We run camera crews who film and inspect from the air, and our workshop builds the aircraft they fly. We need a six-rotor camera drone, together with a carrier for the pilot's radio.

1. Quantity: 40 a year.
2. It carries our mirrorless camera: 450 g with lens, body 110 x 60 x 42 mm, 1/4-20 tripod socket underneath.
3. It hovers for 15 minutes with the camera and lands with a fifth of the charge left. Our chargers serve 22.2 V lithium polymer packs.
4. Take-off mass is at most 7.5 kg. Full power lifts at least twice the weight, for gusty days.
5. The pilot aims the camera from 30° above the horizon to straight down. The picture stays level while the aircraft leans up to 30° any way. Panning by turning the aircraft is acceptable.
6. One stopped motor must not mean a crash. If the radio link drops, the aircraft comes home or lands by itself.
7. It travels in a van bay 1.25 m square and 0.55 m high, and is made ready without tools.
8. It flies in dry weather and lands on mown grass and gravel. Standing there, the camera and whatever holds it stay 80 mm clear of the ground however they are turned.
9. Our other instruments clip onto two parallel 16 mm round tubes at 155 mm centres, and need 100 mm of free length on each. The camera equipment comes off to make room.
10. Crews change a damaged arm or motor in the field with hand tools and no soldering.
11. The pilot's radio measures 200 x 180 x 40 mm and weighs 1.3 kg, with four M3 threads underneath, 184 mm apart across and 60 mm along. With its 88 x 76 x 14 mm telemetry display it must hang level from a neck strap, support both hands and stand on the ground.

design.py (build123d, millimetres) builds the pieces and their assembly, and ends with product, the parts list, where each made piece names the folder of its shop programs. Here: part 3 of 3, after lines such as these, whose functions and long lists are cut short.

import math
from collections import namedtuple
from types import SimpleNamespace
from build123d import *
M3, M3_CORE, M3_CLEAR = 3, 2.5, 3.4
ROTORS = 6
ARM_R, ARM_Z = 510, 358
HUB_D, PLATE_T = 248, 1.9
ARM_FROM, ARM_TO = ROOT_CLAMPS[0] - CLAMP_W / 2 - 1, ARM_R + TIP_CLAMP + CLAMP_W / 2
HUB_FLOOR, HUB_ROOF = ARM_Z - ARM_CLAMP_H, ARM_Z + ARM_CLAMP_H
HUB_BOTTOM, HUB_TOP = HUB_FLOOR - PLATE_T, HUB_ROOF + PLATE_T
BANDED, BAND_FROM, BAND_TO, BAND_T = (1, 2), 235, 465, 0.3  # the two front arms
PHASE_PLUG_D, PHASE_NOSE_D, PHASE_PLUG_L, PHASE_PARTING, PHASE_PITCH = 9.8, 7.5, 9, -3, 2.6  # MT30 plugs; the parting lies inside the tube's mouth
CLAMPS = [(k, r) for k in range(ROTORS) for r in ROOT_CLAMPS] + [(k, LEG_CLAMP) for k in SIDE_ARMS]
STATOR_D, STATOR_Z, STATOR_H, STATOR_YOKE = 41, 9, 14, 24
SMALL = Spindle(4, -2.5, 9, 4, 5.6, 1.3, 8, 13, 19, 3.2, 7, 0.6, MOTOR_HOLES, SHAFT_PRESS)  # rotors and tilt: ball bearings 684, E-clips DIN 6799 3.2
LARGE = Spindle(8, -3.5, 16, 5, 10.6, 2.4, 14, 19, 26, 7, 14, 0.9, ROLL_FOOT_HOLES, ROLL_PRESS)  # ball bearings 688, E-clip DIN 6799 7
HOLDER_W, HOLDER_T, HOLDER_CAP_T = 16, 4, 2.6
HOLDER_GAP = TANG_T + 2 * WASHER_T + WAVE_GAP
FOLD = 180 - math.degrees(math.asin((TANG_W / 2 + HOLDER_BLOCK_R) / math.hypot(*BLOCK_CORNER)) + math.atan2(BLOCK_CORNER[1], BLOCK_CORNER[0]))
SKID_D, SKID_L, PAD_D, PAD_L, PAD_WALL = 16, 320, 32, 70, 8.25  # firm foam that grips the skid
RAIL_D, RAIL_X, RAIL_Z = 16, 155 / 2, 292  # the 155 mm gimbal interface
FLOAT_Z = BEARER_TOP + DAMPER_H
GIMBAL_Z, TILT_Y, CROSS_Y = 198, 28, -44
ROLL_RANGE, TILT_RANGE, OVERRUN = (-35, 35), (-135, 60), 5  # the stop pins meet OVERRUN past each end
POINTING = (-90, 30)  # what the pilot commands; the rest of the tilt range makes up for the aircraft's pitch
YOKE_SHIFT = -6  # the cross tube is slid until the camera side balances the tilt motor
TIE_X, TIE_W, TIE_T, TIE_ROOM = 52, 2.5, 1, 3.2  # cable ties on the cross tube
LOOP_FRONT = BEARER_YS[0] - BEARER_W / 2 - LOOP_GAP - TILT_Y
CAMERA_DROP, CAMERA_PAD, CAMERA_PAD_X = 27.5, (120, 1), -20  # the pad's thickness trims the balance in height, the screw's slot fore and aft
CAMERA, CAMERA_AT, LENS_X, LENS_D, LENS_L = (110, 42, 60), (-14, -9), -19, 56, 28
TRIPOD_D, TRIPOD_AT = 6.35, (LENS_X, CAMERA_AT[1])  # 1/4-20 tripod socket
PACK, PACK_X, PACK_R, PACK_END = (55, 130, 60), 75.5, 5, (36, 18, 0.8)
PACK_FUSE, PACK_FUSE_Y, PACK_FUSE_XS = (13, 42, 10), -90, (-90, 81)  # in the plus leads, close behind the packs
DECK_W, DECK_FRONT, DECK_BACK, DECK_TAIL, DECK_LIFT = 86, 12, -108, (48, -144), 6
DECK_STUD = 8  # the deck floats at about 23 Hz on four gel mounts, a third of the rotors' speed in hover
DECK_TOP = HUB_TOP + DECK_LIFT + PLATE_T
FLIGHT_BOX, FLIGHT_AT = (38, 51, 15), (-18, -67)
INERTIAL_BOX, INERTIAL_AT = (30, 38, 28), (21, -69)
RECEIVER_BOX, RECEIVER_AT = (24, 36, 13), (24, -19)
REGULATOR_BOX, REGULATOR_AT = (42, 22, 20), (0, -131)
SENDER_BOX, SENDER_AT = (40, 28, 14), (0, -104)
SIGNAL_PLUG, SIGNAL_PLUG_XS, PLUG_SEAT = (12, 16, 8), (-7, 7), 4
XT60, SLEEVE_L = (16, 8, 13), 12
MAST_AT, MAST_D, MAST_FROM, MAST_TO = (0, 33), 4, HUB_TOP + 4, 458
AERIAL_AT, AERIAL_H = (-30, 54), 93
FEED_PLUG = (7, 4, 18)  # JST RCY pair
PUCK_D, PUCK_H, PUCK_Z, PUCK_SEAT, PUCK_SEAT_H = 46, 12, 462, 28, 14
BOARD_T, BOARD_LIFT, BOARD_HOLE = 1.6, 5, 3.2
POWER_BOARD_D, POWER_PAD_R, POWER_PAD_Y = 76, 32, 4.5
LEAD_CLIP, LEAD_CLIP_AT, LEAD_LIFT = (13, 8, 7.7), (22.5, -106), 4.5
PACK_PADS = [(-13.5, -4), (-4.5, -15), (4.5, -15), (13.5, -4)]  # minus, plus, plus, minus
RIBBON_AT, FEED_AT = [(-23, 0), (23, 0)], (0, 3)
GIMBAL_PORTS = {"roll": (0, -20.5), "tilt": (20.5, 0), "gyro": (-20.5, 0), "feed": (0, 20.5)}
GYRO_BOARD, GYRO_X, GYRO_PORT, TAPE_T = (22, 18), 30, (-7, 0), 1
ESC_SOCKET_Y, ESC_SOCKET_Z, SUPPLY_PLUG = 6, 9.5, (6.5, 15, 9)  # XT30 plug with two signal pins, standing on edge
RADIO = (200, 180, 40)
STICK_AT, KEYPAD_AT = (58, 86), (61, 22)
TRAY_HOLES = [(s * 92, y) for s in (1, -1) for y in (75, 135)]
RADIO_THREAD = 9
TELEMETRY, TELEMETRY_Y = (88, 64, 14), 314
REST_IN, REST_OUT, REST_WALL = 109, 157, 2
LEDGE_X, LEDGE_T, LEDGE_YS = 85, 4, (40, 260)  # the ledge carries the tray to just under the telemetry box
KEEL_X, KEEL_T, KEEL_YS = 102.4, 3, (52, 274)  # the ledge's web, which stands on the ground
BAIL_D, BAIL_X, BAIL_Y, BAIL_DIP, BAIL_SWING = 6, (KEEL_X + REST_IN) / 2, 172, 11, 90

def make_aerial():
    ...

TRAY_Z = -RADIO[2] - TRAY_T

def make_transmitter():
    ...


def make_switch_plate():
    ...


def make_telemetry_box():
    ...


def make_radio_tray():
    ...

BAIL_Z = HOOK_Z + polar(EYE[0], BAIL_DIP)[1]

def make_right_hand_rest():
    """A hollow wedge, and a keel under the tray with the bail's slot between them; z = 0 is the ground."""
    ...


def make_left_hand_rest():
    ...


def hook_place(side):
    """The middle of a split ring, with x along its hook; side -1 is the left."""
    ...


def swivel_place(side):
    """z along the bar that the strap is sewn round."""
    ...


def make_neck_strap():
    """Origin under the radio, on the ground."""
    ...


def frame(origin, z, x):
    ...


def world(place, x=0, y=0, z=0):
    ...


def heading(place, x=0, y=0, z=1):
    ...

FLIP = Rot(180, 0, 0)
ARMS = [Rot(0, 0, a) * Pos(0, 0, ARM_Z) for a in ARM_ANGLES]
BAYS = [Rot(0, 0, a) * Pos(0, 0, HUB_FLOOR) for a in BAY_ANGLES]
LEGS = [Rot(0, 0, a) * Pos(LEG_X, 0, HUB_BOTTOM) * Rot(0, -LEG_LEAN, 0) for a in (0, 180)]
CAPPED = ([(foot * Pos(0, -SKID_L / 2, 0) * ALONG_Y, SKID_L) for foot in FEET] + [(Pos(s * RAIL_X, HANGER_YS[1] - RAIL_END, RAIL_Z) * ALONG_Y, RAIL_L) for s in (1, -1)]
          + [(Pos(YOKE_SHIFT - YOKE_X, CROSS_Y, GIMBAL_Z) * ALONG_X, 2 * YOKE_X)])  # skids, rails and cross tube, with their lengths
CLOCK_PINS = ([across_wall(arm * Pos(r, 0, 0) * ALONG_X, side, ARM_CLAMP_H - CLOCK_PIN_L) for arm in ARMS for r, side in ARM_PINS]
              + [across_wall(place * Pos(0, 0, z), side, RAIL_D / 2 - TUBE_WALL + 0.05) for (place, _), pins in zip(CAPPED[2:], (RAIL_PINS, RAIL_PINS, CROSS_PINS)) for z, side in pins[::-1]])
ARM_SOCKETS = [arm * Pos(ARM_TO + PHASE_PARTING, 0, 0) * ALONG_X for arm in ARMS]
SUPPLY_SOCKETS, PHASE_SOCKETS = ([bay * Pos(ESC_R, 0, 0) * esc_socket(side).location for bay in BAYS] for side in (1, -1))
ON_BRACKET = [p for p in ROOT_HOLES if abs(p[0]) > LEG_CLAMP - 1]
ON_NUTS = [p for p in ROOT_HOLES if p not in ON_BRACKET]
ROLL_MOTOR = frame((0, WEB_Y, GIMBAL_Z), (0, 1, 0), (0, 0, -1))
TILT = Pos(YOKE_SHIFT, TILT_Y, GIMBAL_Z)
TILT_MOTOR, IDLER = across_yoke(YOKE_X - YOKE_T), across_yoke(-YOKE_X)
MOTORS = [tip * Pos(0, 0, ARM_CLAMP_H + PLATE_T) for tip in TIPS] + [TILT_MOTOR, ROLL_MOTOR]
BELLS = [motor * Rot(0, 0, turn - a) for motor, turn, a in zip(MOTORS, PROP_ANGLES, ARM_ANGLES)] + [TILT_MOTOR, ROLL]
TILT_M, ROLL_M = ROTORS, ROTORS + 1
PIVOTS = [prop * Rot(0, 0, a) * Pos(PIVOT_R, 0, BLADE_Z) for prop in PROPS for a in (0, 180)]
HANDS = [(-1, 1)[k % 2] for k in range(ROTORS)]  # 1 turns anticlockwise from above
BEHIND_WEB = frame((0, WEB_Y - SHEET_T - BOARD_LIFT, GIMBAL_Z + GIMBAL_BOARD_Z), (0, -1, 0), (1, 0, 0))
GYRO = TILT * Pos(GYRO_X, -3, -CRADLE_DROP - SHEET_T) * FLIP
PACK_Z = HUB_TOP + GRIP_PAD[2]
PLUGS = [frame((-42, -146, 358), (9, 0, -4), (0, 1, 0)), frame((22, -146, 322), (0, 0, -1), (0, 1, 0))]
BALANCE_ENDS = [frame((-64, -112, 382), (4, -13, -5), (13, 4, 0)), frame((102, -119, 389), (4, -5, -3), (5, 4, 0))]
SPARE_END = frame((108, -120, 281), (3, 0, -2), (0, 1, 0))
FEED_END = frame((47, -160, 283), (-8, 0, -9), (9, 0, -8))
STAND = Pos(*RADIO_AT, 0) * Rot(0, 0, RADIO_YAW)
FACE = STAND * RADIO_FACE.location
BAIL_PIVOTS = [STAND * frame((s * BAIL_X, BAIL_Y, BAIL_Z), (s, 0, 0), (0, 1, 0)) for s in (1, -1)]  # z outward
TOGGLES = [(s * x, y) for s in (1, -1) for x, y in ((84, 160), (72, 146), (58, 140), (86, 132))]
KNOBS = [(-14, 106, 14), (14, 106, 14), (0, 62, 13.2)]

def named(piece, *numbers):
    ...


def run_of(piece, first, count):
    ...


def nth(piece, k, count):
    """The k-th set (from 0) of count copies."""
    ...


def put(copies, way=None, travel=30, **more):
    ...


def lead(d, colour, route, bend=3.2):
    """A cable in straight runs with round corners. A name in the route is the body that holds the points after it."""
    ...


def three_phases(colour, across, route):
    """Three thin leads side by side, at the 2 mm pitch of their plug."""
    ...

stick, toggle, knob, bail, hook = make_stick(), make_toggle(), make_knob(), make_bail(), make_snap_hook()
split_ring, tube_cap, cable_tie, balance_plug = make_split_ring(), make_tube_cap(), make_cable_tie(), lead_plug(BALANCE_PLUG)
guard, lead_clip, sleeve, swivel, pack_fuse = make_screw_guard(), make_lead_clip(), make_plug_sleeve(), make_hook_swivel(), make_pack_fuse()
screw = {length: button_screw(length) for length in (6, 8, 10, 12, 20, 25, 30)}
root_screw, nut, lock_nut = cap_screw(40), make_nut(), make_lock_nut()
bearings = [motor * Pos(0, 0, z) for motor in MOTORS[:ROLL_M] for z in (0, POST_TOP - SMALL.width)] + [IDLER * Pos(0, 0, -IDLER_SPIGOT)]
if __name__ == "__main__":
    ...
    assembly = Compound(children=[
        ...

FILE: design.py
        *[Pos(s * LEAD_CLIP_AT[0], LEAD_CLIP_AT[1], HUB_FLOOR) * lead_clip for s in (1, -1)],  # Lead clip
        *[frame((YOKE_SHIFT + s * TIE_X, CROSS_Y, GIMBAL_Z), (1, 0, 0), (0, -1, 0)) * cable_tie for s in (1, -1)],  # Cable tie
        Pos(*AERIAL_AT, HUB_TOP) * make_aerial(),  # Aerial-1
        FACE * Pos(0, 0, TRAY_Z) * make_radio_tray(),  # Radio tray-1
        STAND * make_right_hand_rest(),  # Right hand rest-1
        STAND * make_left_hand_rest(),  # Left hand rest-1
        *[FACE * Pos(*p, TRAY_Z - LEDGE_T) * FLIP * screw[12] for p in TRAY_HOLES],  # Tray screw
        FACE * make_transmitter(),  # Transmitter-1
        *[FACE * Pos(s * STICK_AT[0], STICK_AT[1], -9) * stick for s in (1, -1)],  # Stick
        *[FACE * Pos(*p) * toggle for p in TOGGLES],  # Toggle
        *[FACE * Pos(*p) * knob for p in KNOBS],  # Knob
        FACE * Pos(0, 43, 14) * make_switch_plate(),  # Switch plate-1
        FACE * Pos(0, TELEMETRY_Y, -RADIO[2]) * make_telemetry_box(),  # Telemetry box-1
        *[STAND * Pos(s * BAIL_X, BAIL_Y, BAIL_Z) * Rot(BAIL_DIP, 0, 0) * frame((0, 0, 0), (0, 0, -s), (0, -1, 0)) * bail for s in (1, -1)],  # Bail
        *[pivot * Pos(0, 0, REST_IN + KEEL_T - BAIL_X) * screw[20] for pivot in BAIL_PIVOTS],  # Bail screw
        *[pivot * Pos(0, 0, KEEL_X - KEEL_T - BAIL_X) * FLIP * lock_nut for pivot in BAIL_PIVOTS],  # Bail nut
        *[STAND * hook_place(s) * split_ring for s in (-1, 1)],  # Split ring
        *[STAND * hook_place(s) * hook for s in (-1, 1)],  # Snap hook
        *[STAND * swivel_place(s) * swivel for s in (-1, 1)],  # Hook swivel
        STAND * make_neck_strap(),  # Neck strap-1
    ])

    # ------------------------------------------------------------ pieces
    LAMINATE, ALUMINIUM, ALLOY, BRIGHT, BLACK = "phenolic laminate", "aluminium 6061-T6", "aluminium 7075-T6", "aluminium", "black anodised"
    made = {
        (ALLOY, "#22222e anodised"): ["Lower plate", "Upper plate", "Motor plate", "Deck", "Damper bearer", "Damper plate"],
        (LAMINATE, "#22222e plastic"): ["Radio tray"],
        (ALLOY, "#2c2b4a anodised"): ["Arm tube", "Leg strut"],
        (ALLOY, BLACK): ["Skid", "Cross tube", "Mast", "Bell cap", "Roll cap"],
        (ALUMINIUM, BLACK): ["Root clamp", "Tip clamp", "Hub spacer", "Motor base", "Roll base", "Roll plate", "Mast foot"],
        (ALUMINIUM, BRIGHT): ["Leg bracket", "Leg tee", "Rail hanger", "Rail clamp", "Yoke arm", "Idler housing", "Puck seat"],
        ("aluminium 6063-T6", BRIGHT): ["Rail"],
        (ALLOY, BRIGHT): ["Blade holder", "Holder cap"],
        ("aluminium 5052-H32", BRIGHT): ["Drop frame", "Cradle"],
        ("aluminium 5052-H32", BLACK): ["Bail"],
        ("mild steel S235", "black paint"): ["Flux ring"],
        ("stainless steel 420", "stainless steel"): ["Motor shaft", "Roll shaft"],
        ("stainless steel 303", "stainless steel"): ["Idler pin"],
        ("PA6-GF30", "#3a3f78 plastic"): ["Blade CW", "Blade CCW"],
        (LAMINATE, "black plastic"): ["Tip plug"],
        ("PA12", "#1c1c30 plastic"): ["Right hand rest", "Left hand rest"],
        ("foam", "black rubber"): ["Skid pad", "Grip pad", "Gyro tape"],
        ("rubber EPDM", "black rubber"): ["Screw guard", "Camera pad"],
        ("FR4", "green plastic"): ["Power board", "Gimbal board", "Gyro board"],
    }
    pieces = {name: {"folder": name.lower().replace(" ", "_"), "material": material, "finish": finish} for (material, finish), names in made.items() for name in names}
    pieces["Root plug"] = dict(pieces["Tip plug"])
    standard = {
        "ISO7380 M3x6": ["Motor screw", "Mast screw", "Deck screw"],
        "ISO7380 M3x8": ["Spacer screw", "Hanger screw", "Cradle screw"],
        "ISO7380 M3x10": ["Tab screw", "Tilt motor screw"],
        "ISO7380 M3x12": ["Roll plate screw", "Pinch screw", "Idler screw", "Board screw", "Tray screw"],
        "ISO7380 M3x20": ["Holder screw", "Bail screw"],
        "ISO7380 M3x25": ["Tip screw"],
        "ISO7380 M3x30": ["Leg bolt", "Rail screw", "Cross tube screw"],
        "ISO4762 M3x40": ["Root screw", "Long root screw"],
        "ISO4032 M3": ["Rail nut", "Board nut"],
        "ISO10511 M3": ["Root nut", "Leg nut", "Tab nut", "Idler nut", "Deck nut", "Bail nut"],
        "ISO2338 2x4": ["Clock pin"],
        "NYLON M4": ["Blade washer"],
        "BEARING 684": ["Bearing outer ring", "Bearing inner ring"],
        "BEARING 688": ["Roll bearing outer ring", "Roll bearing inner ring"],
        "DIN6799 3.2": ["Circlip"],
        "DIN6799 7": ["Roll circlip"],
    }
    pieces |= {name: {"bought": size} for size, names in standard.items() for name in names}

    def bought(what, finish, material, grams, **more):
        return {"bought": what, "finish": finish, "material": material, "grams": grams, **more}

    def thread(male, d, pitch, start, end):
        return {"male": male, "d": d, "pitch": pitch, "from": list(start), "to": list(end)}

    DRIVE_STATOR = "wound brushless motor stator 41 x 14, 24 slots, 350 rpm/V, 22.2 V 500 W"
    GIMBAL_STATOR, ROLL_STATOR = (f"wound brushless gimbal motor stator 41 x 14, bore {spindle.post}, 24 slots, 12 V 12 ohm" for spindle in (SMALL, LARGE))
    CAMERA_UNIT = "mirrorless camera with 16-50 lens and its own battery"
    RADIO_UNIT, PLUG_UNIT, STRAP_UNIT = "2.4 GHz two-stick radio transmitter with its own battery", "XT60 plug pair 60 A", "neck strap 25 mm with snap hooks"
    pieces |= {
        "Stator core": bought(DRIVE_STATOR, "steel", "electrical steel M270-35A", 66),
        "Stator winding": bought(DRIVE_STATOR, "copper", "copper", 32),
        "Gimbal stator core": bought(GIMBAL_STATOR, "steel", "electrical steel M270-35A", 66),
        "Gimbal stator winding": bought(GIMBAL_STATOR, "copper", "copper", 28),
        "Roll stator core": bought(ROLL_STATOR, "steel", "electrical steel M270-35A", 50),
        "Roll stator winding": bought(ROLL_STATOR, "copper", "copper", 28),
        "Magnet ring": bought("motor rotor magnet ring, 22 poles, neodymium N45SH, 44 x 41.5 x 14", "nickel", "neodymium", 15),  # 22 magnets in a spacer, drawn as one
        "Roll stop pin": bought("hardened dowel pin ISO 8734 3 x 16", "steel", "bearing steel 100Cr6", 0.9),
        "Tilt stop pin": bought("hardened dowel pin ISO 8734 3 x 12", "steel", "bearing steel 100Cr6", 0.7),
        "Wave spring": bought("crest-to-crest wave compression spring 8 x 5, free length 2.8, 30 N at 1.8", "stainless steel", "stainless spring steel 301", 0.1),
        "Shaft shim": bought("shim washer 4.1 x 5.6 x 0.5", "steel", "steel", 0.05),
        "Roll shim": bought("shim washer 8.1 x 10.6 x 0.5", "steel", "steel", 0.15),
        "Preload washer": bought("bearing preload wave washer 4.1 x 5.6, free length 1.8, 8 N at 1, crest-to-crest in 5 turns of 0.14 strip", "stainless steel", "stainless spring steel 301", 0.06),
        "Roll preload washer": bought("bearing preload wave washer 8.1 x 10.6, free length 1.65, 30 N at 1, crest-to-crest in 3 turns of 0.21 strip", "stainless steel", "stainless spring steel 301", 0.18),
        "Pivot screw": bought("low-head shoulder screw 4 x 10, M3 x 4 with a locking patch", "stainless steel", "stainless steel 304", 1.4,
                              threads=[thread(True, M3, 0.5, (0, 0, -HOLDER_CAP_T - HOLDER_GAP), (0, 0, -HOLDER_CAP_T - HOLDER_GAP - HOLDER_T))]),
        "Heading band": bought("adhesive-lined heat-shrink sleeve 25 mm", "#f3eeb4 plastic", "polyolefin", 5),
        "Damper ball": bought("silicone damper ball 18 mm, neck 8", "black rubber", "silicone", 2.8),
        "Deck damper": bought("gel vibration mount 8 x 6, 1 N/mm, with brass M3 stud and socket", "black plastic", "brass C360", 1.2,
                              threads=[thread(True, M3, 0.5, (0, 0, 0), (0, 0, -DECK_STUD)), thread(False, M3, 0.5, (0, 0, DECK_LIFT), (0, 0, 1.2))]),
        "Tube cap": bought("ribbed plug for tube 16 x 1", "black plastic", "LDPE", 0.5),
        "Board spacer": bought("nylon spacer 3.2 x 6 x 5", "white plastic", "PA6", 0.1),
        "Camera": bought(CAMERA_UNIT, "#15151c plastic", "PC", 335,
                         threads=[thread(False, TRIPOD_D, 1.27, (*TRIPOD_AT, -CAMERA_DROP), (*TRIPOD_AT, 7 - CAMERA_DROP))]),
        "Lens": bought(CAMERA_UNIT, "aluminium", "aluminium 6061-T6", 115),
        "Camera screw": bought("camera screw 1/4-20 x 7.5", "stainless steel", "stainless steel 304", 5, threads=[thread(True, TRIPOD_D, 1.27, (0, 0, 0), (0, 0, -7.5))]),
        "Speed controller": bought("brushless speed controller 22.2 V 40 A", "black plastic", "FR4", 32),
        "Supply plug": bought("keyed plug XT30 with two signal pins, 30 A", "#f2dc4a plastic", "PA6", 1.6),
        "Phase plug": bought("keyed three-pole plug MT30, male, 30 A", "black plastic", "PA6", 1.3),
        "Motor plug": bought("keyed three-pole plug MT30, male, 30 A", "black plastic", "PA6", 1.3),
        "Arm socket": bought("keyed three-pole socket MT30, female, 30 A", "black plastic", "PA6", 1.3),
        "Flight controller": bought("flight controller 5 V 2 W, which returns and lands under power on a lost link or low voltage", "#8f93ad plastic", "ABS", 36),
        "Signal plug": bought("keyed four-way servo plug", "#e2543a plastic", "PA6", 1.5),
        "Inertial unit": bought("inertial unit with gyros, accelerometers and barometer, 5 V 1 W", "aluminium", "aluminium 6061-T6", 47),
        "Receiver": bought("2.4 GHz receiver 5 V 0.4 W", "#1a1a24 plastic", "ABS", 14),
        "Regulator": bought("regulator unit, 22.2 V in, 5 V 3 A and 12 V 3 A out, fused", "#1a1a24 plastic", "aluminium 6061-T6", 30),

        "Satellite puck": bought("satellite receiver with compass, 5 V 0.3 W", "white plastic", "ASA", 24),
        "Video sender": bought("5.8 GHz video sender 12 V 2 W with whip aerial", "#20203a plastic", "aluminium 6061-T6", 30),
        "Pack": bought("lithium polymer battery pack 22.2 V 6000 mAh 30C with balance lead", "#0b7be6 plastic", "lithium polymer", 920),
        "Pack fuse": bought("in-line strip fuse 80 A 32 V, breaking capacity 2 kA, insulated with heat-shrink", "black plastic", "PA6", 15),
        "Pack strap": bought("hook-and-loop webbing strap 20 x 300", "#4f8fe0 fabric", "fabric", 6, flexible=True),
        "Lead clip": bought("self-adhesive flat cable clip 9 x 4", "black plastic", "PA6", 1),
        "Cable tie": bought("cable tie 2.5 x 100", "black plastic", "PA6", 0.2, flexible=True),
        "Aerial": bought("2.4 GHz aerial in a 2 mm guide tube with a self-adhesive foot", "#55555c plastic", "PA6", 2),
        "Balance plug": bought("JST XH plug, 7 ways", "white plastic", "PA6", 0.5),
        "Spare plug": bought("JST XH plug, 3 ways", "white plastic", "PA6", 0.3),
        "Pack plug": bought(PLUG_UNIT, "#f2dc4a plastic", "PA6", 4),
        "Harness plug": bought(PLUG_UNIT, "#f2dc4a plastic", "PA6", 4),
        "Plug sleeve": bought("adhesive-lined heat-shrink sleeve 16 mm", "#d8203c plastic", "polyolefin", 0.5),
        "Feed plug": bought("JST RCY plug pair 3 A", "#d8203c plastic", "PA6", 0.8),
        "Transmitter": bought(RADIO_UNIT, "#2a2028 plastic", "ABS", 1250, threads=[thread(False, M3, 0.5, (x, y, -RADIO[2]), (x, y, RADIO_THREAD - RADIO[2])) for x, y in TRAY_HOLES]),
        "Stick": bought(RADIO_UNIT, "aluminium", "aluminium 6061-T6", 8),
        "Toggle": bought(RADIO_UNIT, "chrome", "brass C360", 3),
        "Knob": bought(RADIO_UNIT, "aluminium", "aluminium 6061-T6", 3),
        "Switch plate": bought(RADIO_UNIT, "aluminium", "aluminium 6061-T6", 3),
        "Telemetry box": bought("telemetry display box 4 V 0.2 W", "#43283a plastic", "ABS", 70),
        "Split ring": bought("split ring 20 mm, wire 1.5", "chrome", "spring steel", 1),
        "Snap hook": bought(STRAP_UNIT, "chrome", "steel", 4),
        "Hook swivel": bought(STRAP_UNIT, "chrome", "steel", 2),
        "Neck strap": bought(STRAP_UNIT, "#f0286e fabric", "fabric", 30, flexible=True),
    }

    # ------------------------------------------------------------ what moves
    def motor_parts(m):
        """The copies that make up a motor; the clips are listed from its foot up."""
        n = m + 1
        if m == ROLL_M:
            parts = {role: f"Roll {name}-1" for role, name in dict(base="base", cap="cap", shaft="shaft", washer="preload washer", shim="shim").items()}
            parts |= dict(stator=["Roll stator core-1", "Roll stator winding-1"], outer=nth("Roll bearing outer ring", 0, 2), inner=nth("Roll bearing inner ring", 0, 2), clips=["Roll circlip-1"])
        else:
            parts = {role: f"{name}-{n}" for role, name in dict(base="Motor base", cap="Bell cap", shaft="Motor shaft", washer="Preload washer", shim="Shaft shim").items()}
            parts |= dict(stator=[f"Stator core-{n}", f"Stator winding-{n}"] if m < ROTORS else ["Gimbal stator core-1", "Gimbal stator winding-1"],
                          outer=nth("Bearing outer ring", m, 2), inner=nth("Bearing inner ring", m, 2), clips=nth("Circlip", m, 2))
        return SimpleNamespace(ring=f"Flux ring-{n}", magnets=f"Magnet ring-{n}", **parts)

    def bell_of(m):
        p = motors[m]
        return [p.cap, p.ring, p.magnets, p.shaft, p.washer, p.shim, *p.clips, *p.inner]

    def root_clamps(k):
        return [f"Root clamp-{n}" for n, (arm, _) in enumerate(CLAMPS, 1) if arm == k]

    def blades_of(k):
        return nth("Blade CW" if HANDS[k] < 0 else "Blade CCW", k // 2, 2)

    motors, IDLER_BEARING = [motor_parts(m) for m in range(len(MOTORS))], len(bearings)
    clock_pins = [nth("Clock pin", k, 2) for k in range(len(CLOCK_PINS) // 2)]  # a pair for each arm, each rail and the cross tube
    bodies = {"frame": ["Lower plate-1"]}
    joints, stops, drives = [], [], []
    for k in range(ROTORS):
        rotor = f"rotor {k + 1}"
        bodies[rotor] = bell_of(k) + [f"Blade holder-{k + 1}", f"Holder cap-{k + 1}"] + nth("Holder screw", k, 2) + nth("Pivot screw", k, 2) + nth("Blade washer", k, 4) + nth("Wave spring", k, 2)
        joints.append({"name": rotor, "type": "hinge", "on": "frame", "moves": rotor, "at": world(MOTORS[k], z=STATOR_Z), "axis": [0, 0, HANDS[k]]})
        # 350 rpm/V is 0.027 N m an ampere: 11 A for long, 18 A at most; 6,500 rpm under load, of 7,770 idle
        drives.append({"joint": rotor, "by": [motors[k].stator[0], motors[k].magnets], "rated": 0.3, "peak": 0.48, "speed": 39000, "brake": False})
        for b, copy in enumerate(blades_of(k), 2 * k):
            fold = f"blade {b + 1}"
            bodies[fold] = [copy]
            joints.append({"name": fold, "type": "hinge", "on": rotor, "moves": fold, "at": world(PIVOTS[b]), "axis": [0, 0, 1], "range": [-round(FOLD), round(FOLD)],
                           "holds_by": [f"Blade washer-{2 * b + 2}", copy]})
            stops += [{"joint": fold, "at": s * round(FOLD), "between": [copy, f"Blade holder-{k + 1}"]} for s in (1, -1)]
    bodies["yoke"] = (bell_of(ROLL_M) + ["Roll plate-1", "Roll stop pin-1", "Cross tube-1", "Tilt stop pin-1", "Idler housing-1", motors[TILT_M].base, f"Bearing outer ring-{IDLER_BEARING}"]
                      + motors[TILT_M].stator + motors[TILT_M].outer + clock_pins[-1] + run_of("Rail clamp", 5, 2) + nth("Tube cap", 4, 2)
                      + [copy for piece in ("Roll plate screw", "Cross tube screw", "Tilt motor screw") for copy in run_of(piece, 1, 4)]
                      + [copy for piece in ("Yoke arm", "Pinch screw", "Idler screw", "Cable tie") for copy in run_of(piece, 1, 2)])
    bodies["cradle"] = bell_of(TILT_M) + ["Cradle-1", "Cradle screw-1", "Cradle screw-2", "Idler pin-1", "Idler nut-1", f"Bearing inner ring-{IDLER_BEARING}",
                                          "Camera pad-1", "Camera-1", "Lens-1", "Camera screw-1", "Gyro tape-1", "Gyro board-1"]
    joints += [{"name": "roll", "type": "hinge", "on": "frame", "moves": "yoke", "at": world(ROLL_MOTOR, z=STATOR_Z), "axis": [0, 1, 0], "range": list(ROLL_RANGE)},
               {"name": "tilt", "type": "hinge", "on": "yoke", "moves": "cradle", "at": world(TILT_MOTOR, z=STATOR_Z), "axis": [1, 0, 0], "range": list(TILT_RANGE)}]
    # The 12 ohm winding gives 0.33 N m an ampere: 0.6 A (4.3 W) for long, 1 A at most. The stop pins meet 5 degrees past each range
    drives += [{"joint": joint, "by": [motors[m].stator[0], motors[m].magnets], "rated": 0.2, "peak": 0.33, "speed": 120, "brake": False} for joint, m in (("roll", ROLL_M), ("tilt", TILT_M))]
    handset = ["Transmitter-1", "Switch plate-1"] + run_of("Stick", 1, 2) + run_of("Toggle", 1, len(TOGGLES)) + run_of("Knob", 1, len(KNOBS))
    rests = ["Right hand rest-1", "Left hand rest-1"]
    bodies["radio"] = handset + rests + ["Radio tray-1", "Telemetry box-1", "Neck strap-1"] + run_of("Tray screw", 1, len(TRAY_HOLES)) + run_of("Bail screw", 1, 2) + run_of("Bail nut", 1, 2)
    joints.append({"name": "radio", "type": "slide", "on": "frame", "moves": "radio", "at": world(STAND), "axis": [0, 0, 1], "range": [0, 100], "loose": True})
    bails = ["right bail", "left bail"]
    for n, (name, pivot, rest) in enumerate(zip(bails, BAIL_PIVOTS, rests), 1):
        bodies[name] = [f"Bail-{n}"] + [f"{piece}-{3 - n}" for piece in ("Split ring", "Snap hook", "Hook swivel")]
        joints.append({"name": name, "type": "hinge", "on": "radio", "moves": name, "at": world(pivot), "axis": heading(STAND, -1, 0, 0), "range": [0, BAIL_SWING], "holds_by": "hand"})
        stops += [{"joint": name, "at": angle, "between": [f"Bail-{n}", rest]} for angle in (0, BAIL_SWING)]

    # ------------------------------------------------------------ joins
    # Glue is epoxy, retaining compound or adhesive tape. Every screw without a lock nut is set with medium threadlocker
    # A motor's oiled shaft slides in its inner rings, which their balls hold: the wave washer preloads them against shim and circlip, and the bell draws out by hand
    joins = []
    for p in motors:
        joins += [[p.stator[0], p.base, "glue"], [p.ring, p.cap, "glue"], [p.magnets, p.ring, "glue"], [p.shaft, p.cap, "press"]] + [[copy, p.base, "glue"] for copy in p.outer]
    for k in range(ROTORS):
        n = k + 1
        joins += [[copy, f"Arm tube-{n}", "clamp"] for copy in root_clamps(k) + nth("Tip clamp", k, 2)]
        joins += [[f"{piece}-{n}", f"Arm tube-{n}", "glue"] for piece in ("Tip plug", "Root plug")] + [[f"Arm socket-{n}", f"Tip plug-{n}", "glue"]]
        joins += [[pin, clamp, "glue"] for pin, clamp in zip(clock_pins[k], (root_clamps(k)[1], f"Tip clamp-{2 * k + 1}"))]
        joins += [[f"Speed controller-{n}", "Lower plate-1", "glue"]]  # on heat-conducting tape that peels off, so that the plate is its heat sink
        joins += [[f"{plug}-{n}", f"{socket}-{n}", "press"] for plug, socket in (("Motor plug", "Arm socket"), ("Phase plug", "Speed controller"), ("Supply plug", "Speed controller"))]  # held by their contacts
    for n in (1, 2):
        joins += [[f"Heading band-{n}", f"Arm tube-{n + 1}", "glue"], [f"Leg strut-{n}", f"Leg bracket-{n}", "glue"], [f"Leg strut-{n}", f"Leg tee-{n}", "glue"], [f"Skid-{n}", f"Leg tee-{n}", "glue"],
                  [f"Yoke arm-{n}", "Cross tube-1", "clamp"], [f"Split ring-{n}", f"Bail-{3 - n}", "linked"], [f"Split ring-{n}", f"Snap hook-{n}", "linked"]]
        joins += [["Neck strap-1", f"Hook swivel-{n}", "tie"]]  # wound round the swivel's bar and sewn to itself
        joins += [[f"Signal plug-{n}", "Flight controller-1", "press"]]  # plugged in, and held by its contacts
        joins += [[f"Pack strap-{n}", f"Pack-{n}", "tie"]]  # drawn tight and closed by hook and loop
        joins += [[f"Plug sleeve-{n}", f"Pack plug-{n}", "glue"], [f"Lead clip-{n}", "Lower plate-1", "glue"], [clock_pins[-1][n - 1], f"Yoke arm-{n}", "glue"]]
        joins += [[pin, copy, "glue"] for pin, copy in zip(clock_pins[ROTORS + n - 1], nth("Rail hanger", n - 1, 2))]
        joins += [[copy, f"Skid-{n}", "press"] for copy in nth("Skid pad", n - 1, 2)] + [[copy, f"Rail-{n}", "glue"] for copy in nth("Rail hanger", n - 1, 2)]
        joins += [[copy, f"Rail-{n}", "clamp"] for copy in nth("Rail clamp", n - 1, 2)]
        joins += [[copy, plate, "snap"] for copy in nth("Damper ball", n - 1, 4) for plate in (f"Damper bearer-{n}", "Damper plate-1")]
    joins += [[copy, "Cross tube-1", "clamp"] for copy in run_of("Rail clamp", 5, 2)] + [[copy, "Upper plate-1", "glue"] for copy in run_of("Grip pad", 1, 4) + run_of("Screw guard", 1, 2) + ["Aerial-1"]]
    joins += [[copy, "Cross tube-1", "tie"] for copy in run_of("Cable tie", 1, 2)]
    joins += [[copy, "Upper plate-1", "glue"] for copy in run_of("Pack strap", 1, 2)]
    joins += [[copy, capped, "press"] for k, capped in enumerate(named("Skid", 1, 2) + named("Rail", 1, 2) + ["Cross tube-1"]) for copy in nth("Tube cap", k, 2)]
    joins += [[f"{piece}-1", "Deck-1", "glue"] for piece in ("Flight controller", "Inertial unit", "Receiver", "Regulator")]  # on foam tape that peels off, as is the sender
    joins += [["Video sender-1", "Damper plate-1", "glue"], ["Camera pad-1", "Cradle-1", "glue"], ["Gyro tape-1", "Cradle-1", "glue"], ["Gyro board-1", "Gyro tape-1", "glue"], ["Telemetry box-1", "Radio tray-1", "glue"],
              ["Mast-1", "Mast foot-1", "glue"], ["Mast-1", "Puck seat-1", "glue"], ["Satellite puck-1", "Puck seat-1", "glue"], ["Roll stop pin-1", "Roll plate-1", "glue"],
              ["Tilt stop pin-1", "Yoke arm-2", "glue"], [f"Bearing outer ring-{IDLER_BEARING}", "Idler housing-1", "glue"]]
    joins += [[f"Bearing inner ring-{IDLER_BEARING}", "Idler pin-1", "press"]]  # a push fit against the pin's shoulder

    # ------------------------------------------------------------ order of assembly
    ABOVE, BELOW, RIGHT, LEFT, FRONT, REAR = (0, 0, 1), (0, 0, -1), (1, 0, 0), (-1, 0, 0), (0, 1, 0), (0, -1, 0)
    order = []

    def group(name, *steps):
        order.append({"group": name, "steps": list(steps)})
        return f"@{name}"

    def caps(k):
        return [put(copy, heading(CAPPED[k][0], z=way), 12) for copy, way in zip(nth("Tube cap", k, 2), (-1, 1))]

    def pins(k):
        return [put(copy, heading(place), 8) for copy, place in zip(clock_pins[k], CLOCK_PINS[2 * k:])]

    def motor_steps(m):
        p, top, foot, aside = motors[m], heading(MOTORS[m]), heading(MOTORS[m], z=-1), heading(BELLS[m], -1, 0, 0)
        spindle = group(f"shaft {m + 1}", put(p.shaft), put(p.clips[1], aside, 10)) if p.clips[1:] else p.shaft
        bell = group(f"bell {m + 1}", put(p.cap), put(spindle, top, 45), put(p.ring, foot, 35), put(p.magnets, foot, 30), put(p.washer, foot, 32))
        return [put(p.base), put([p.outer[0], p.inner[0]], foot, 8), put([p.outer[1], p.inner[1]], top, 8), put(p.stator, top, 25), put(bell, top, 40),
                put(p.shim, foot, 6), put(p.clips[0], aside, 32)]

    def arm_steps(k):
        inward, outward = heading(ARMS[k], -1, 0, 0), heading(ARMS[k], 1, 0, 0)
        band = [put(f"Heading band-{k}", outward, ARM_TO - BAND_FROM + 5)] if k in BANDED else []
        return [put(f"Arm tube-{k + 1}"), put(root_clamps(k), inward, 70), *band, put(nth("Tip clamp", k, 2), outward, 60), *pins(k),
                put(f"Tip plug-{k + 1}", outward, 12), put(f"Root plug-{k + 1}", inward, 12), put(f"Arm socket-{k + 1}", outward, 16)]

    arms = [group(f"arm {k + 1}", *arm_steps(k)) for k in range(ROTORS)]
    drive_units = [group(f"motor {k + 1}", *motor_steps(k), put(f"Motor plate-{k + 1}", BELOW, 10), put(nth("Motor screw", k, 4), BELOW, 10)) for k in range(ROTORS)]
    props = [group(f"propeller {k + 1}", put(f"Blade holder-{k + 1}"), put(nth("Blade washer", k, 4)[::2], ABOVE, 10), put(blades_of(k), ABOVE, 20), put(nth("Blade washer", k, 4)[1::2], ABOVE, 10),
                   put(nth("Wave spring", k, 2), ABOVE, 10), put(f"Holder cap-{k + 1}", ABOVE, 10), put(nth("Pivot screw", k, 2), ABOVE, 18)) for k in range(ROTORS)]
    legs = [group(f"leg {n}", put(f"Leg tee-{n}"), put(f"Skid-{n}", FRONT, SKID_L), put(f"Leg strut-{n}", heading(leg), 30), put(f"Leg bracket-{n}", heading(leg), 35),
                  put(nth("Leg bolt", n - 1, 3), heading(leg, 1, 0, 0), 40), put(nth("Leg nut", n - 1, 3), heading(leg, -1, 0, 0), 15),
                  put(f"Skid pad-{2 * n - 1}", heading(leg, 0, 1, 0), PAD_L + 5), put(f"Skid pad-{2 * n}", heading(leg, 0, -1, 0), PAD_L + 5), *caps(n - 1)) for n, leg in enumerate(LEGS, 1)]
    rails = [group(f"rail {n}", put(f"Rail-{n}"), put(f"Rail clamp-{2 * n - 1}", FRONT), put(f"Rail clamp-{2 * n}", REAR), put(f"Rail hanger-{2 * n - 1}", FRONT, 20), put(f"Rail hanger-{2 * n}", REAR, 20),
                   *pins(ROTORS + n - 1), *caps(n + 1)) for n in (1, 2)]
    deck = group("deck", put("Deck-1"), put([f"{piece}-1" for piece in ("Flight controller", "Inertial unit", "Receiver", "Regulator")], ABOVE))
    roof = group("roof", put("Upper plate-1"), put("Mast foot-1", ABOVE), put(run_of("Mast screw", 1, 3), BELOW, 10), put(run_of("Deck damper", 1, 4), ABOVE, 12),
                 put(run_of("Deck nut", 1, 4), BELOW, 10), put(run_of("Grip pad", 1, 4) + run_of("Screw guard", 1, 2), ABOVE, 10))
    roll_motor, tilt_motor = group("roll motor", *motor_steps(ROLL_M)), group("tilt motor", *motor_steps(TILT_M))
    cradle = group("cradle", put("Cradle-1"), put("Idler pin-1", LEFT, 12), put("Idler nut-1", RIGHT, 12), put(tilt_motor, RIGHT, 10), put(run_of("Cradle screw", 1, 2), LEFT, 12),
                   put("Yoke arm-1", RIGHT, 10), put(run_of("Tilt motor screw", 1, 4), RIGHT, 14), put("Gyro tape-1", BELOW, 10), put("Gyro board-1", BELOW, 10), put("Camera pad-1", ABOVE, 8))
    idler = group("idler", put("Idler housing-1"), put([f"Bearing {ring} ring-{IDLER_BEARING}" for ring in ("outer", "inner")], RIGHT, 8), put("Yoke arm-2", RIGHT, 10),
                  put(run_of("Idler screw", 1, 2), RIGHT, 16), put("Tilt stop pin-1", RIGHT, 10))
    hanging = group("roll drive", put("Roll plate-1"), put("Roll stop pin-1", REAR, 10), put(roll_motor, REAR, 20), put(run_of("Roll plate screw", 1, 4), FRONT, 16))
    gimbal = group("gimbal", put("Drop frame-1"), put(run_of("Board screw", 5, 4), FRONT, 16), put(hanging, FRONT, 75), put(nth("Motor screw", ROTORS, 4), REAR, 10),
                   put(run_of("Board spacer", 5, 4), REAR, 14), put("Gimbal board-1", REAR, 14), put(run_of("Board nut", 5, 4), REAR, 10),
                   put(run_of("Rail clamp", 5, 2), FRONT, 45), put("Cross tube-1", RIGHT, 150), put(run_of("Cross tube screw", 1, 4), FRONT, 35),
                   put(cradle, RIGHT, 200), put(idler, LEFT, 20), *pins(ROTORS + 2), put(run_of("Pinch screw", 1, 2), REAR, 16), *caps(4), put(run_of("Cable tie", 1, 2), in_place="tied"),
                   put("Damper plate-1", ABOVE, 10), put(run_of("Tab screw", 1, 4), ABOVE, 14), put(run_of("Tab nut", 1, 4), BELOW, 8))
    bearers = [group(f"bearer {n}", put(f"Damper bearer-{n}"), put(nth("Damper ball", n - 1, 4), ABOVE, 10)) for n in (1, 2)]
    sides = [group(f"hand rest {n}", put(rest), put(f"Bail-{n}", heading(STAND, 0, -1, 1), 80), put(f"Bail screw-{n}", heading(pivot), 24), put(f"Bail nut-{n}", heading(pivot, z=-1), 10))
             for n, (rest, pivot) in enumerate(zip(rests, BAIL_PIVOTS), 1)]
    radio = group("radio", put(handset), put("Radio tray-1", heading(FACE, z=-1), 10), put("Telemetry box-1", heading(FACE), 20), *[put(side, heading(pivot)) for side, pivot in zip(sides, BAIL_PIVOTS)],
                  put(run_of("Tray screw", 1, 4), heading(FACE, z=-1), 14), put(run_of("Snap hook", 1, 2) + run_of("Hook swivel", 1, 2) + ["Neck strap-1"], BELOW),
                  put(run_of("Split ring", 1, 2), in_place="opened"))
    # The whole harness is soldered to the power board on the bench and stays with the lower plate. The roof carries no lead
    order += [
        put("Lower plate-1"), put(rails, BELOW), put(run_of("Hanger screw", 1, 4), ABOVE, 12),
        put(run_of("Hub spacer", 1, 6), ABOVE, 10), put(run_of("Spacer screw", 1, 6), BELOW, 12),
        put(run_of("Board screw", 1, 4), BELOW, 16), put(run_of("Board spacer", 1, 4), ABOVE, 14), put("Power board-1", ABOVE), put(run_of("Board nut", 1, 4), ABOVE, 10),
        put(run_of("Speed controller", 1, ROTORS) + run_of("Lead clip", 1, 2), ABOVE), put(arms, ABOVE),
        *[put(f"{piece}-{k + 1}", path=[heading(bay, -PLUG_SEAT - 1, 0, 0), [0, 0, 30]]) for k, bay in enumerate(BAYS) for piece in ("Supply plug", "Phase plug")],
        put(roof, ABOVE), put(run_of("Root screw", 1, len(ON_NUTS)), ABOVE, 45), put(run_of("Root nut", 1, len(ON_NUTS)), BELOW, 10),
        *[put(leg, path=[[0, 0, -3], [s * 60, 0, 0]]) for leg, s in zip(legs, (1, -1))], put(run_of("Long root screw", 1, len(ON_BRACKET)), ABOVE, 45),
        put(run_of("Spacer screw", 7, 6), ABOVE, 12), put(deck, ABOVE, 40), put(run_of("Deck screw", 1, 4), ABOVE, 40), put(run_of("Signal plug", 1, 2), REAR, 6),
        put(drive_units, ABOVE), put(run_of("Tip screw", 1, 4 * ROTORS), ABOVE, 60),
        *[put(f"Motor plug-{n}", heading(place), 12) for n, place in enumerate(ARM_SOCKETS, 1)], put(gimbal, BELOW, 60),
        put(bearers[0], path=[[0, 0, -6], [0, 70, 0]]), put(bearers[1], path=[[0, 0, -6], [0, -70, 0]]), put(run_of("Rail screw", 1, 8), BELOW, 35), put(run_of("Rail nut", 1, 8), ABOVE, 8),
        put("Video sender-1", REAR, 40), put(["Camera-1", "Lens-1"], path=[[0, 0, 2], [0, 90, 0]]), put("Camera screw-1", BELOW, 12),
        put("Mast-1", ABOVE, 20), put("Puck seat-1", ABOVE, 15), put("Satellite puck-1", ABOVE, 10), put("Aerial-1", ABOVE, 20),
        put(run_of("Pack", 1, 2), ABOVE, 60), put(run_of("Pack strap", 1, 2), in_place="threaded"), put(run_of("Pack plug", 1, 2) + run_of("Harness plug", 1, 2), REAR),
        put(run_of("Plug sleeve", 1, 2) + run_of("Pack fuse", 1, 2) + run_of("Balance plug", 1, 2) + ["Spare plug-1", "Feed plug-1"], REAR),
        put(props, ABOVE, 20), put(run_of("Holder screw", 1, 2 * ROTORS), ABOVE, 24), put(radio, ABOVE, 100),
    ]

    # ------------------------------------------------------------ cables
    RED, DARK, PALE = "#d8203c", "black", "white"
    pad_z, high, low = HUB_FLOOR + BOARD_LIFT + BOARD_T, HUB_ROOF - 2.5, HUB_FLOOR + LEAD_LIFT  # the leads leave the board under the roof, and the hub on its floor
    cables = []
    for arm, bay, motor, arm_socket_at, phase_at, supply_at in zip(ARMS, BAYS, MOTORS, ARM_SOCKETS, PHASE_SOCKETS, SUPPLY_SOCKETS):
        for side in (PHASE_PITCH, 0, -PHASE_PITCH):
            cables += [lead(2.4, DARK, [world(motor, 15, side, 5.6), world(motor, 20, side, 2.2), world(motor, 41, side, 2.2), world(arm, ARM_R + 41, side), world(arm_socket_at, side, 0, PHASE_PLUG_L)]),
                       lead(2.4, DARK, [world(arm_socket_at, side, 0, -PHASE_PLUG_L), world(arm, ARM_R / 2, 0.75 * side, 0.75 * side), world(arm, 70, 0, side), world(arm, 42, 0, side),
                                        world(phase_at, 0, side, 26), world(phase_at, 0, side, PHASE_PLUG_L)])]
        for d, colour, y, pin in ((3, RED, POWER_PAD_Y, 4), (3, DARK, -POWER_PAD_Y, 0), (1.4, PALE, 0, -4.5)):
            on_pad = BOARD_LIFT + BOARD_T + d / 2
            cables.append(lead(d, colour, [world(bay, POWER_PAD_R, y, on_pad), world(bay, 40, y, on_pad), world(supply_at, 0, pin, 16), world(supply_at, 0, pin, SUPPLY_PLUG[2])]))
    (left_plug, right_plug), pack_end, tail, (clip_x, clip_y) = PLUGS, -PACK[1] / 2, XT60[2], LEAD_CLIP_AT
    for colour, s, pads in ((RED, 1, PACK_PADS[1:3]), (DARK, -1, PACK_PADS[::3])):
        y, gap, held = -3.6 * s, 5.6 - 2.1 * s, clip_x - 2.2 * s
        start = PACK_FUSE_Y - PACK_FUSE[1] / 2 if s > 0 else pack_end  # the plus leads go on behind their fuses
        inside = [[(t * held, clip_y + 11 - s, low), (t * gap, -77 - 2 * s, high), (t * gap, -50, high), (*pad, high), (*pad, pad_z)] for t, pad in zip((-1, 1), pads)]
        cables += [
            lead(4, colour, [(-85 - 5 * s, start, PACK_Z + 7), (-85 - 5 * s, -120, PACK_Z + 7), world(left_plug, y, 0, -48 - 2.5 * s), world(left_plug, y, 0, -tail)]),
            lead(4, colour, [world(left_plug, y, 0, tail), world(left_plug, y, 0, 35.5 + 2.5 * s), (-held, clip_y - 7, low), *inside[0]]),
            lead(4, colour, [(76 + 5 * s, start, PACK_Z + 7), (76 + 5 * s, -120, PACK_Z + 7), (46 + 1.5 * s, -146 + y, 405 + s), (46, -146 + y, 371), world(right_plug, y, 0, -33), world(right_plug, y, 0, -tail)]),
            lead(4, colour, [world(right_plug, y, 0, tail), world(right_plug, y, 0, 28), (52, -140 + y, 294), (52, -133 + y, low), (held, -133 + y, low), *inside[1]]),
        ]
    port_z, flight_front, supply_back = DECK_TOP + FLIGHT_BOX[2] / 2, FLIGHT_AT[1] + FLIGHT_BOX[1] / 2 - 2, REGULATOR_AT[1] - REGULATOR_BOX[1] / 2 + 2
    bus = lambda x, y=0: (FLIGHT_AT[0] + x, flight_front + y, port_z)
    supply = lambda x, y=0, z=0: (x, supply_back - y, DECK_TOP + 9 + z)
    port = lambda name, out=0, x=0: world(BEHIND_WEB * Pos(x, 0), *GIMBAL_PORTS[name], BOARD_T + out)
    tied = lambda x, z=0: (YOKE_SHIFT + x, CROSS_Y - RAIL_D / 2 - 1.2, GIMBAL_Z + z)
    over_cradle = lambda x, z: [world(TILT, x + 2, -82, 16 + z), world(TILT, x, -48, 46 + z), world(TILT, x, LOOP_FRONT - z, 46 + z)]
    receiver_side = RECEIVER_AT[0] - RECEIVER_BOX[0] / 2 + 2
    sender_port = lambda y, out=0: (SENDER_AT[0] - SENDER_BOX[0] / 2 + 2 - out, SENDER_AT[1] + y, FLOAT_Z + PLATE_T + SENDER_BOX[2] / 2)
    plug_back = FLIGHT_AT[1] - FLIGHT_BOX[1] / 2 - SIGNAL_PLUG[1] + PLUG_SEAT
    cables += [
        *[lead(4, RED, [(x, pack_end, PACK_Z + 7), (x, PACK_FUSE_Y + PACK_FUSE[1] / 2, PACK_Z + 7)]) for x in PACK_FUSE_XS],  # from the packs to their fuses
        lead(4, PALE, [(-75, pack_end, PACK_Z + 42), (-75, -79, PACK_Z + 38), world(BALANCE_ENDS[0], z=-22), world(BALANCE_ENDS[0])]),  # balance leads
        lead(4, PALE, [(81, pack_end, PACK_Z + 44), (81, -80, PACK_Z + 42), world(BALANCE_ENDS[1], z=-26), world(BALANCE_ENDS[1])]),
        lead(2.2, PALE, [(FLIGHT_AT[0] - 8, plug_back, port_z), (-31, -118, port_z), (-34, -138, port_z), (-32, -138, high), (-22, -108, high), (-11.1, -88, high), (-11.1, -50, high),
                         (*RIBBON_AT[0], high), (*RIBBON_AT[0], pad_z)]),  # throttle signals 2 to 4
        lead(2.2, PALE, [(FLIGHT_AT[0] + 7, plug_back, port_z), (FLIGHT_AT[0] + 7, -113, port_z), (-27, -117, port_z - 3), (-29, -135, port_z - 3), (-27, -135, high), (-16, -110, high), (11.1, -92, high),
                         (11.1, -50, high), (*RIBBON_AT[1], high), (*RIBBON_AT[1], pad_z)]),  # throttle signals 5, 6 and 1
        lead(2.6, RED, [(*FEED_AT, pad_z), (*FEED_AT, high), (0, -82, high), (2, -96, 362), (13, -114, 362), (13, -156, 362), supply(13, 16), supply(13)]),  # regulator's feed
        lead(2, DARK, [supply(-13), supply(-13, 10), supply(-13, 10, 17), (1, -110, 406), (3.5, -30, 400), (3.5, -18, 400), bus(12, 24), bus(12)]),  # 5 V and pack voltage
        lead(2, DARK, [(INERTIAL_AT[0] - 7, INERTIAL_AT[1] + INERTIAL_BOX[1] / 2 - 2, DECK_TOP + FLIGHT_BOX[2] + 5), (14, -34, 402), (-14, -24, 404), bus(4, 16), bus(4)]),
        lead(2, DARK, [(receiver_side, -12, port_z), bus(-4, 32), bus(-4)]),
        lead(2.4, DARK, [(0, MAST_AT[1] - PUCK_SEAT / 2 - 2, PUCK_Z), (0, MAST_AT[1] - PUCK_SEAT / 2 - 2, 454), (0, MAST_AT[1] - 4, 440), (0, MAST_AT[1] - 4, 404), bus(-12, 50), bus(-12)]),
        *[lead(1.8, colour, route) for colour, x in ((RED, 3), (DARK, 1)) for route in (  # 12 V to the gimbal board, through its plug
            [supply(x), supply(x, 20), (x, -160, 316 + x), (38 + x, -160, 302 + x), world(FEED_END, x - 2, 0, -8 - x), world(FEED_END, x - 2)],
            [world(FEED_END, x - 2, 0, FEED_PLUG[2]), world(FEED_END, x - 2, 0, FEED_PLUG[2] + 6), (x - 2, -156, 273 - x), port("feed", 22, x - 2), port("feed", 0, x - 2)])],
        lead(1.4, PALE, [(receiver_side, -28, port_z), (3.5, -28, port_z), (3.5, -110, port_z), (5, -116, 409), (5, -167, 409), (-4, -167, 330), (-5, -140, 280), port("feed", 20, -3), port("feed", 0, -3)]),  # tilt command
        lead(1.2, DARK, [(18, RECEIVER_AT[1] + RECEIVER_BOX[1] / 2, 388), (18, 12, 388), (-20, 20, 386), (AERIAL_AT[0], 36, HUB_TOP + 2), (AERIAL_AT[0], AERIAL_AT[1] - 6, HUB_TOP + 2)]),  # aerial
        lead(2, DARK, [(SENDER_BOX[0] / 2 - 2, *sender_port(0)[1:]), (34, *sender_port(0)[1:]), (58, -120, 300), world(SPARE_END, z=-22), world(SPARE_END)]),  # the sender's spare video lead
        lead(2, RED, [supply(-2), supply(-2, 22), (-14, -160, 330), (-36, -128, 312), sender_port(-4, 16), sender_port(-4)]),
        *three_phases(DARK, RIGHT, [world(ROLL_MOTOR, 15, 0, 5.6), world(ROLL_MOTOR, 20, 0, 2.2), world(ROLL_MOTOR, 38, 0, 2.2), world(ROLL_MOTOR, 38, 0, -26), port("roll", 17), port("roll")]),
        *three_phases(RED, ABOVE, [port("tilt"), port("tilt", 20), (46, -124, 200), (46, -96, 165), "yoke", (40, -62, 184), tied(42), tied(TIE_X + 12), world(TILT, 76, -82, -15), world(TILT, 84, -60, -15),
                                   world(TILT_MOTOR, 44, 0, 2.2), world(TILT_MOTOR, 20, 0, 2.2), world(TILT_MOTOR, 15, 0, 5.6)]),
        lead(2.4, DARK, ["radio", *[world(FACE, x, y, 7 - RADIO[2]) for x, y in ((TELEMETRY[0] / 2, 290), (56, 290), (56, 264), (30, 264), (30, 246))]]),  # telemetry box to the radio's data socket
        # The gyro and video leads loop over the cradle and come in to the tilt axis from the front, where its floor never swings
        lead(2, DARK, [port("gyro"), port("gyro", 20), (-46, -124, 200), (-46, -96, 165), "yoke", (-48, -66, 192), tied(-42, -1.1), tied(-TIE_X - 12, -1.1), *over_cradle(-79, -1.1),
                       "cradle", *[world(TILT, *p) for p in ((-75, 9, 10), (-72, 3, -16), (-72, 3, -44))], world(GYRO, *GYRO_PORT, 14), world(GYRO, *GYRO_PORT, TAPE_T + BOARD_T)]),
        lead(2, DARK, [sender_port(4), sender_port(4, 20), (-50, -104, 250), (-62, -94, 205), "yoke", (-48, -66, 205), tied(-42, 1.1), tied(-TIE_X - 10, 1.1), *over_cradle(-76, 1.1),
                       "cradle", world(TILT, -78, 3, 12), world(TILT, -79, CAMERA_AT[1], -8), world(TILT, CAMERA_AT[0] - CAMERA[0] / 2 + 2, CAMERA_AT[1], -8)]),
    ]

    spin = lambda turns: {f"rotor {k + 1}": 360 * turns for k in range(ROTORS)}
    fold = lambda angle: {f"blade {b + 1}": angle * (1, -1)[b % 2] for b in range(2 * ROTORS)}
    product = {
        "name": "Hexacopter camera drone",
        "yearly": 40,
        "pieces": pieces,
        "bodies": bodies,
        "joins": joins,
        "joints": joints,
        "stops": stops,
        "slings": [["Neck strap-1", *bails]],
        "drives": drives,
        "tools": [{"on": "Cradle-1", "at": world(TILT, LENS_X), "payload_kg": 0.45}],
        "balances": True,
        # 22.2 V, 36 A in hover and 110 A at most: two packs in parallel, each through its XT60 plug (the only hard isolation) and 12 AWG pair to the power board.
        #   Flight packs have no protection board: an 80 A fuse in each plus lead clears a short, and the flight controller watches their voltage, warns and lands.
        #   Three 18 AWG phase leads run from each controller through its arm to its motor (18 A at most), with a keyed plug at both ends.
        # 5 V, 3 A: the regulator, behind a 3 A fuse on the power board, feeds the flight controller, and through its bus leads the inertial unit, the puck and the receiver.
        #   Two ribbons take the six throttle signals to the power board, which hands them on. Only the radio's disarm switch stops the motors.
        #   On a lost link the flight controller hovers, flies home by the puck's fix and lands under power; without a fix it lands where it is.
        # 12 V, 3 A: the regulator feeds the video sender and the gimbal board, whose two bridges drive the roll and tilt motors (1 A each).
        #   The receiver sends the tilt command to the gimbal board. The camera runs on its own battery, and its lead carries only video.
        # 3.3 V, 0.1 A: the gimbal board feeds the gyro board under the camera. There are no brakes or encoders.
        "cables": cables,
        "order": order,
        "show": [
            {"move": fold(90), "seconds": 0.7},
            {"move": fold(0), "seconds": 0.7},
            {"move": spin(2) | {"tilt": POINTING[1]}, "seconds": 1.2, "steady": True},
            {"move": spin(5) | {"tilt": POINTING[0]}, "seconds": 1.4, "steady": True},
            {"move": spin(8) | {"tilt": -20, "roll": 30}, "seconds": 1.2, "steady": True},
            {"move": spin(11) | {"roll": -30}, "seconds": 1.2, "steady": True},
            {"move": spin(13) | {"tilt": 0, "roll": 0}, "seconds": 0.8, "steady": True},
        ],
        # The aircraft weighs 7.0 kg with its cables, and the rotors lift 2.1 times that.
        "spec": {"grams": 7000 + 1700, "volts": 22.2, "watts": 790, "run_hours": 0.25, "mates": [["Camera-1", "1/4-20"]],
                 "loads": [{"on": "Motor plate-1", "newtons": 24, "way": [0, 0, 1]}]},  # one rotor's thrust at full throttle
    }
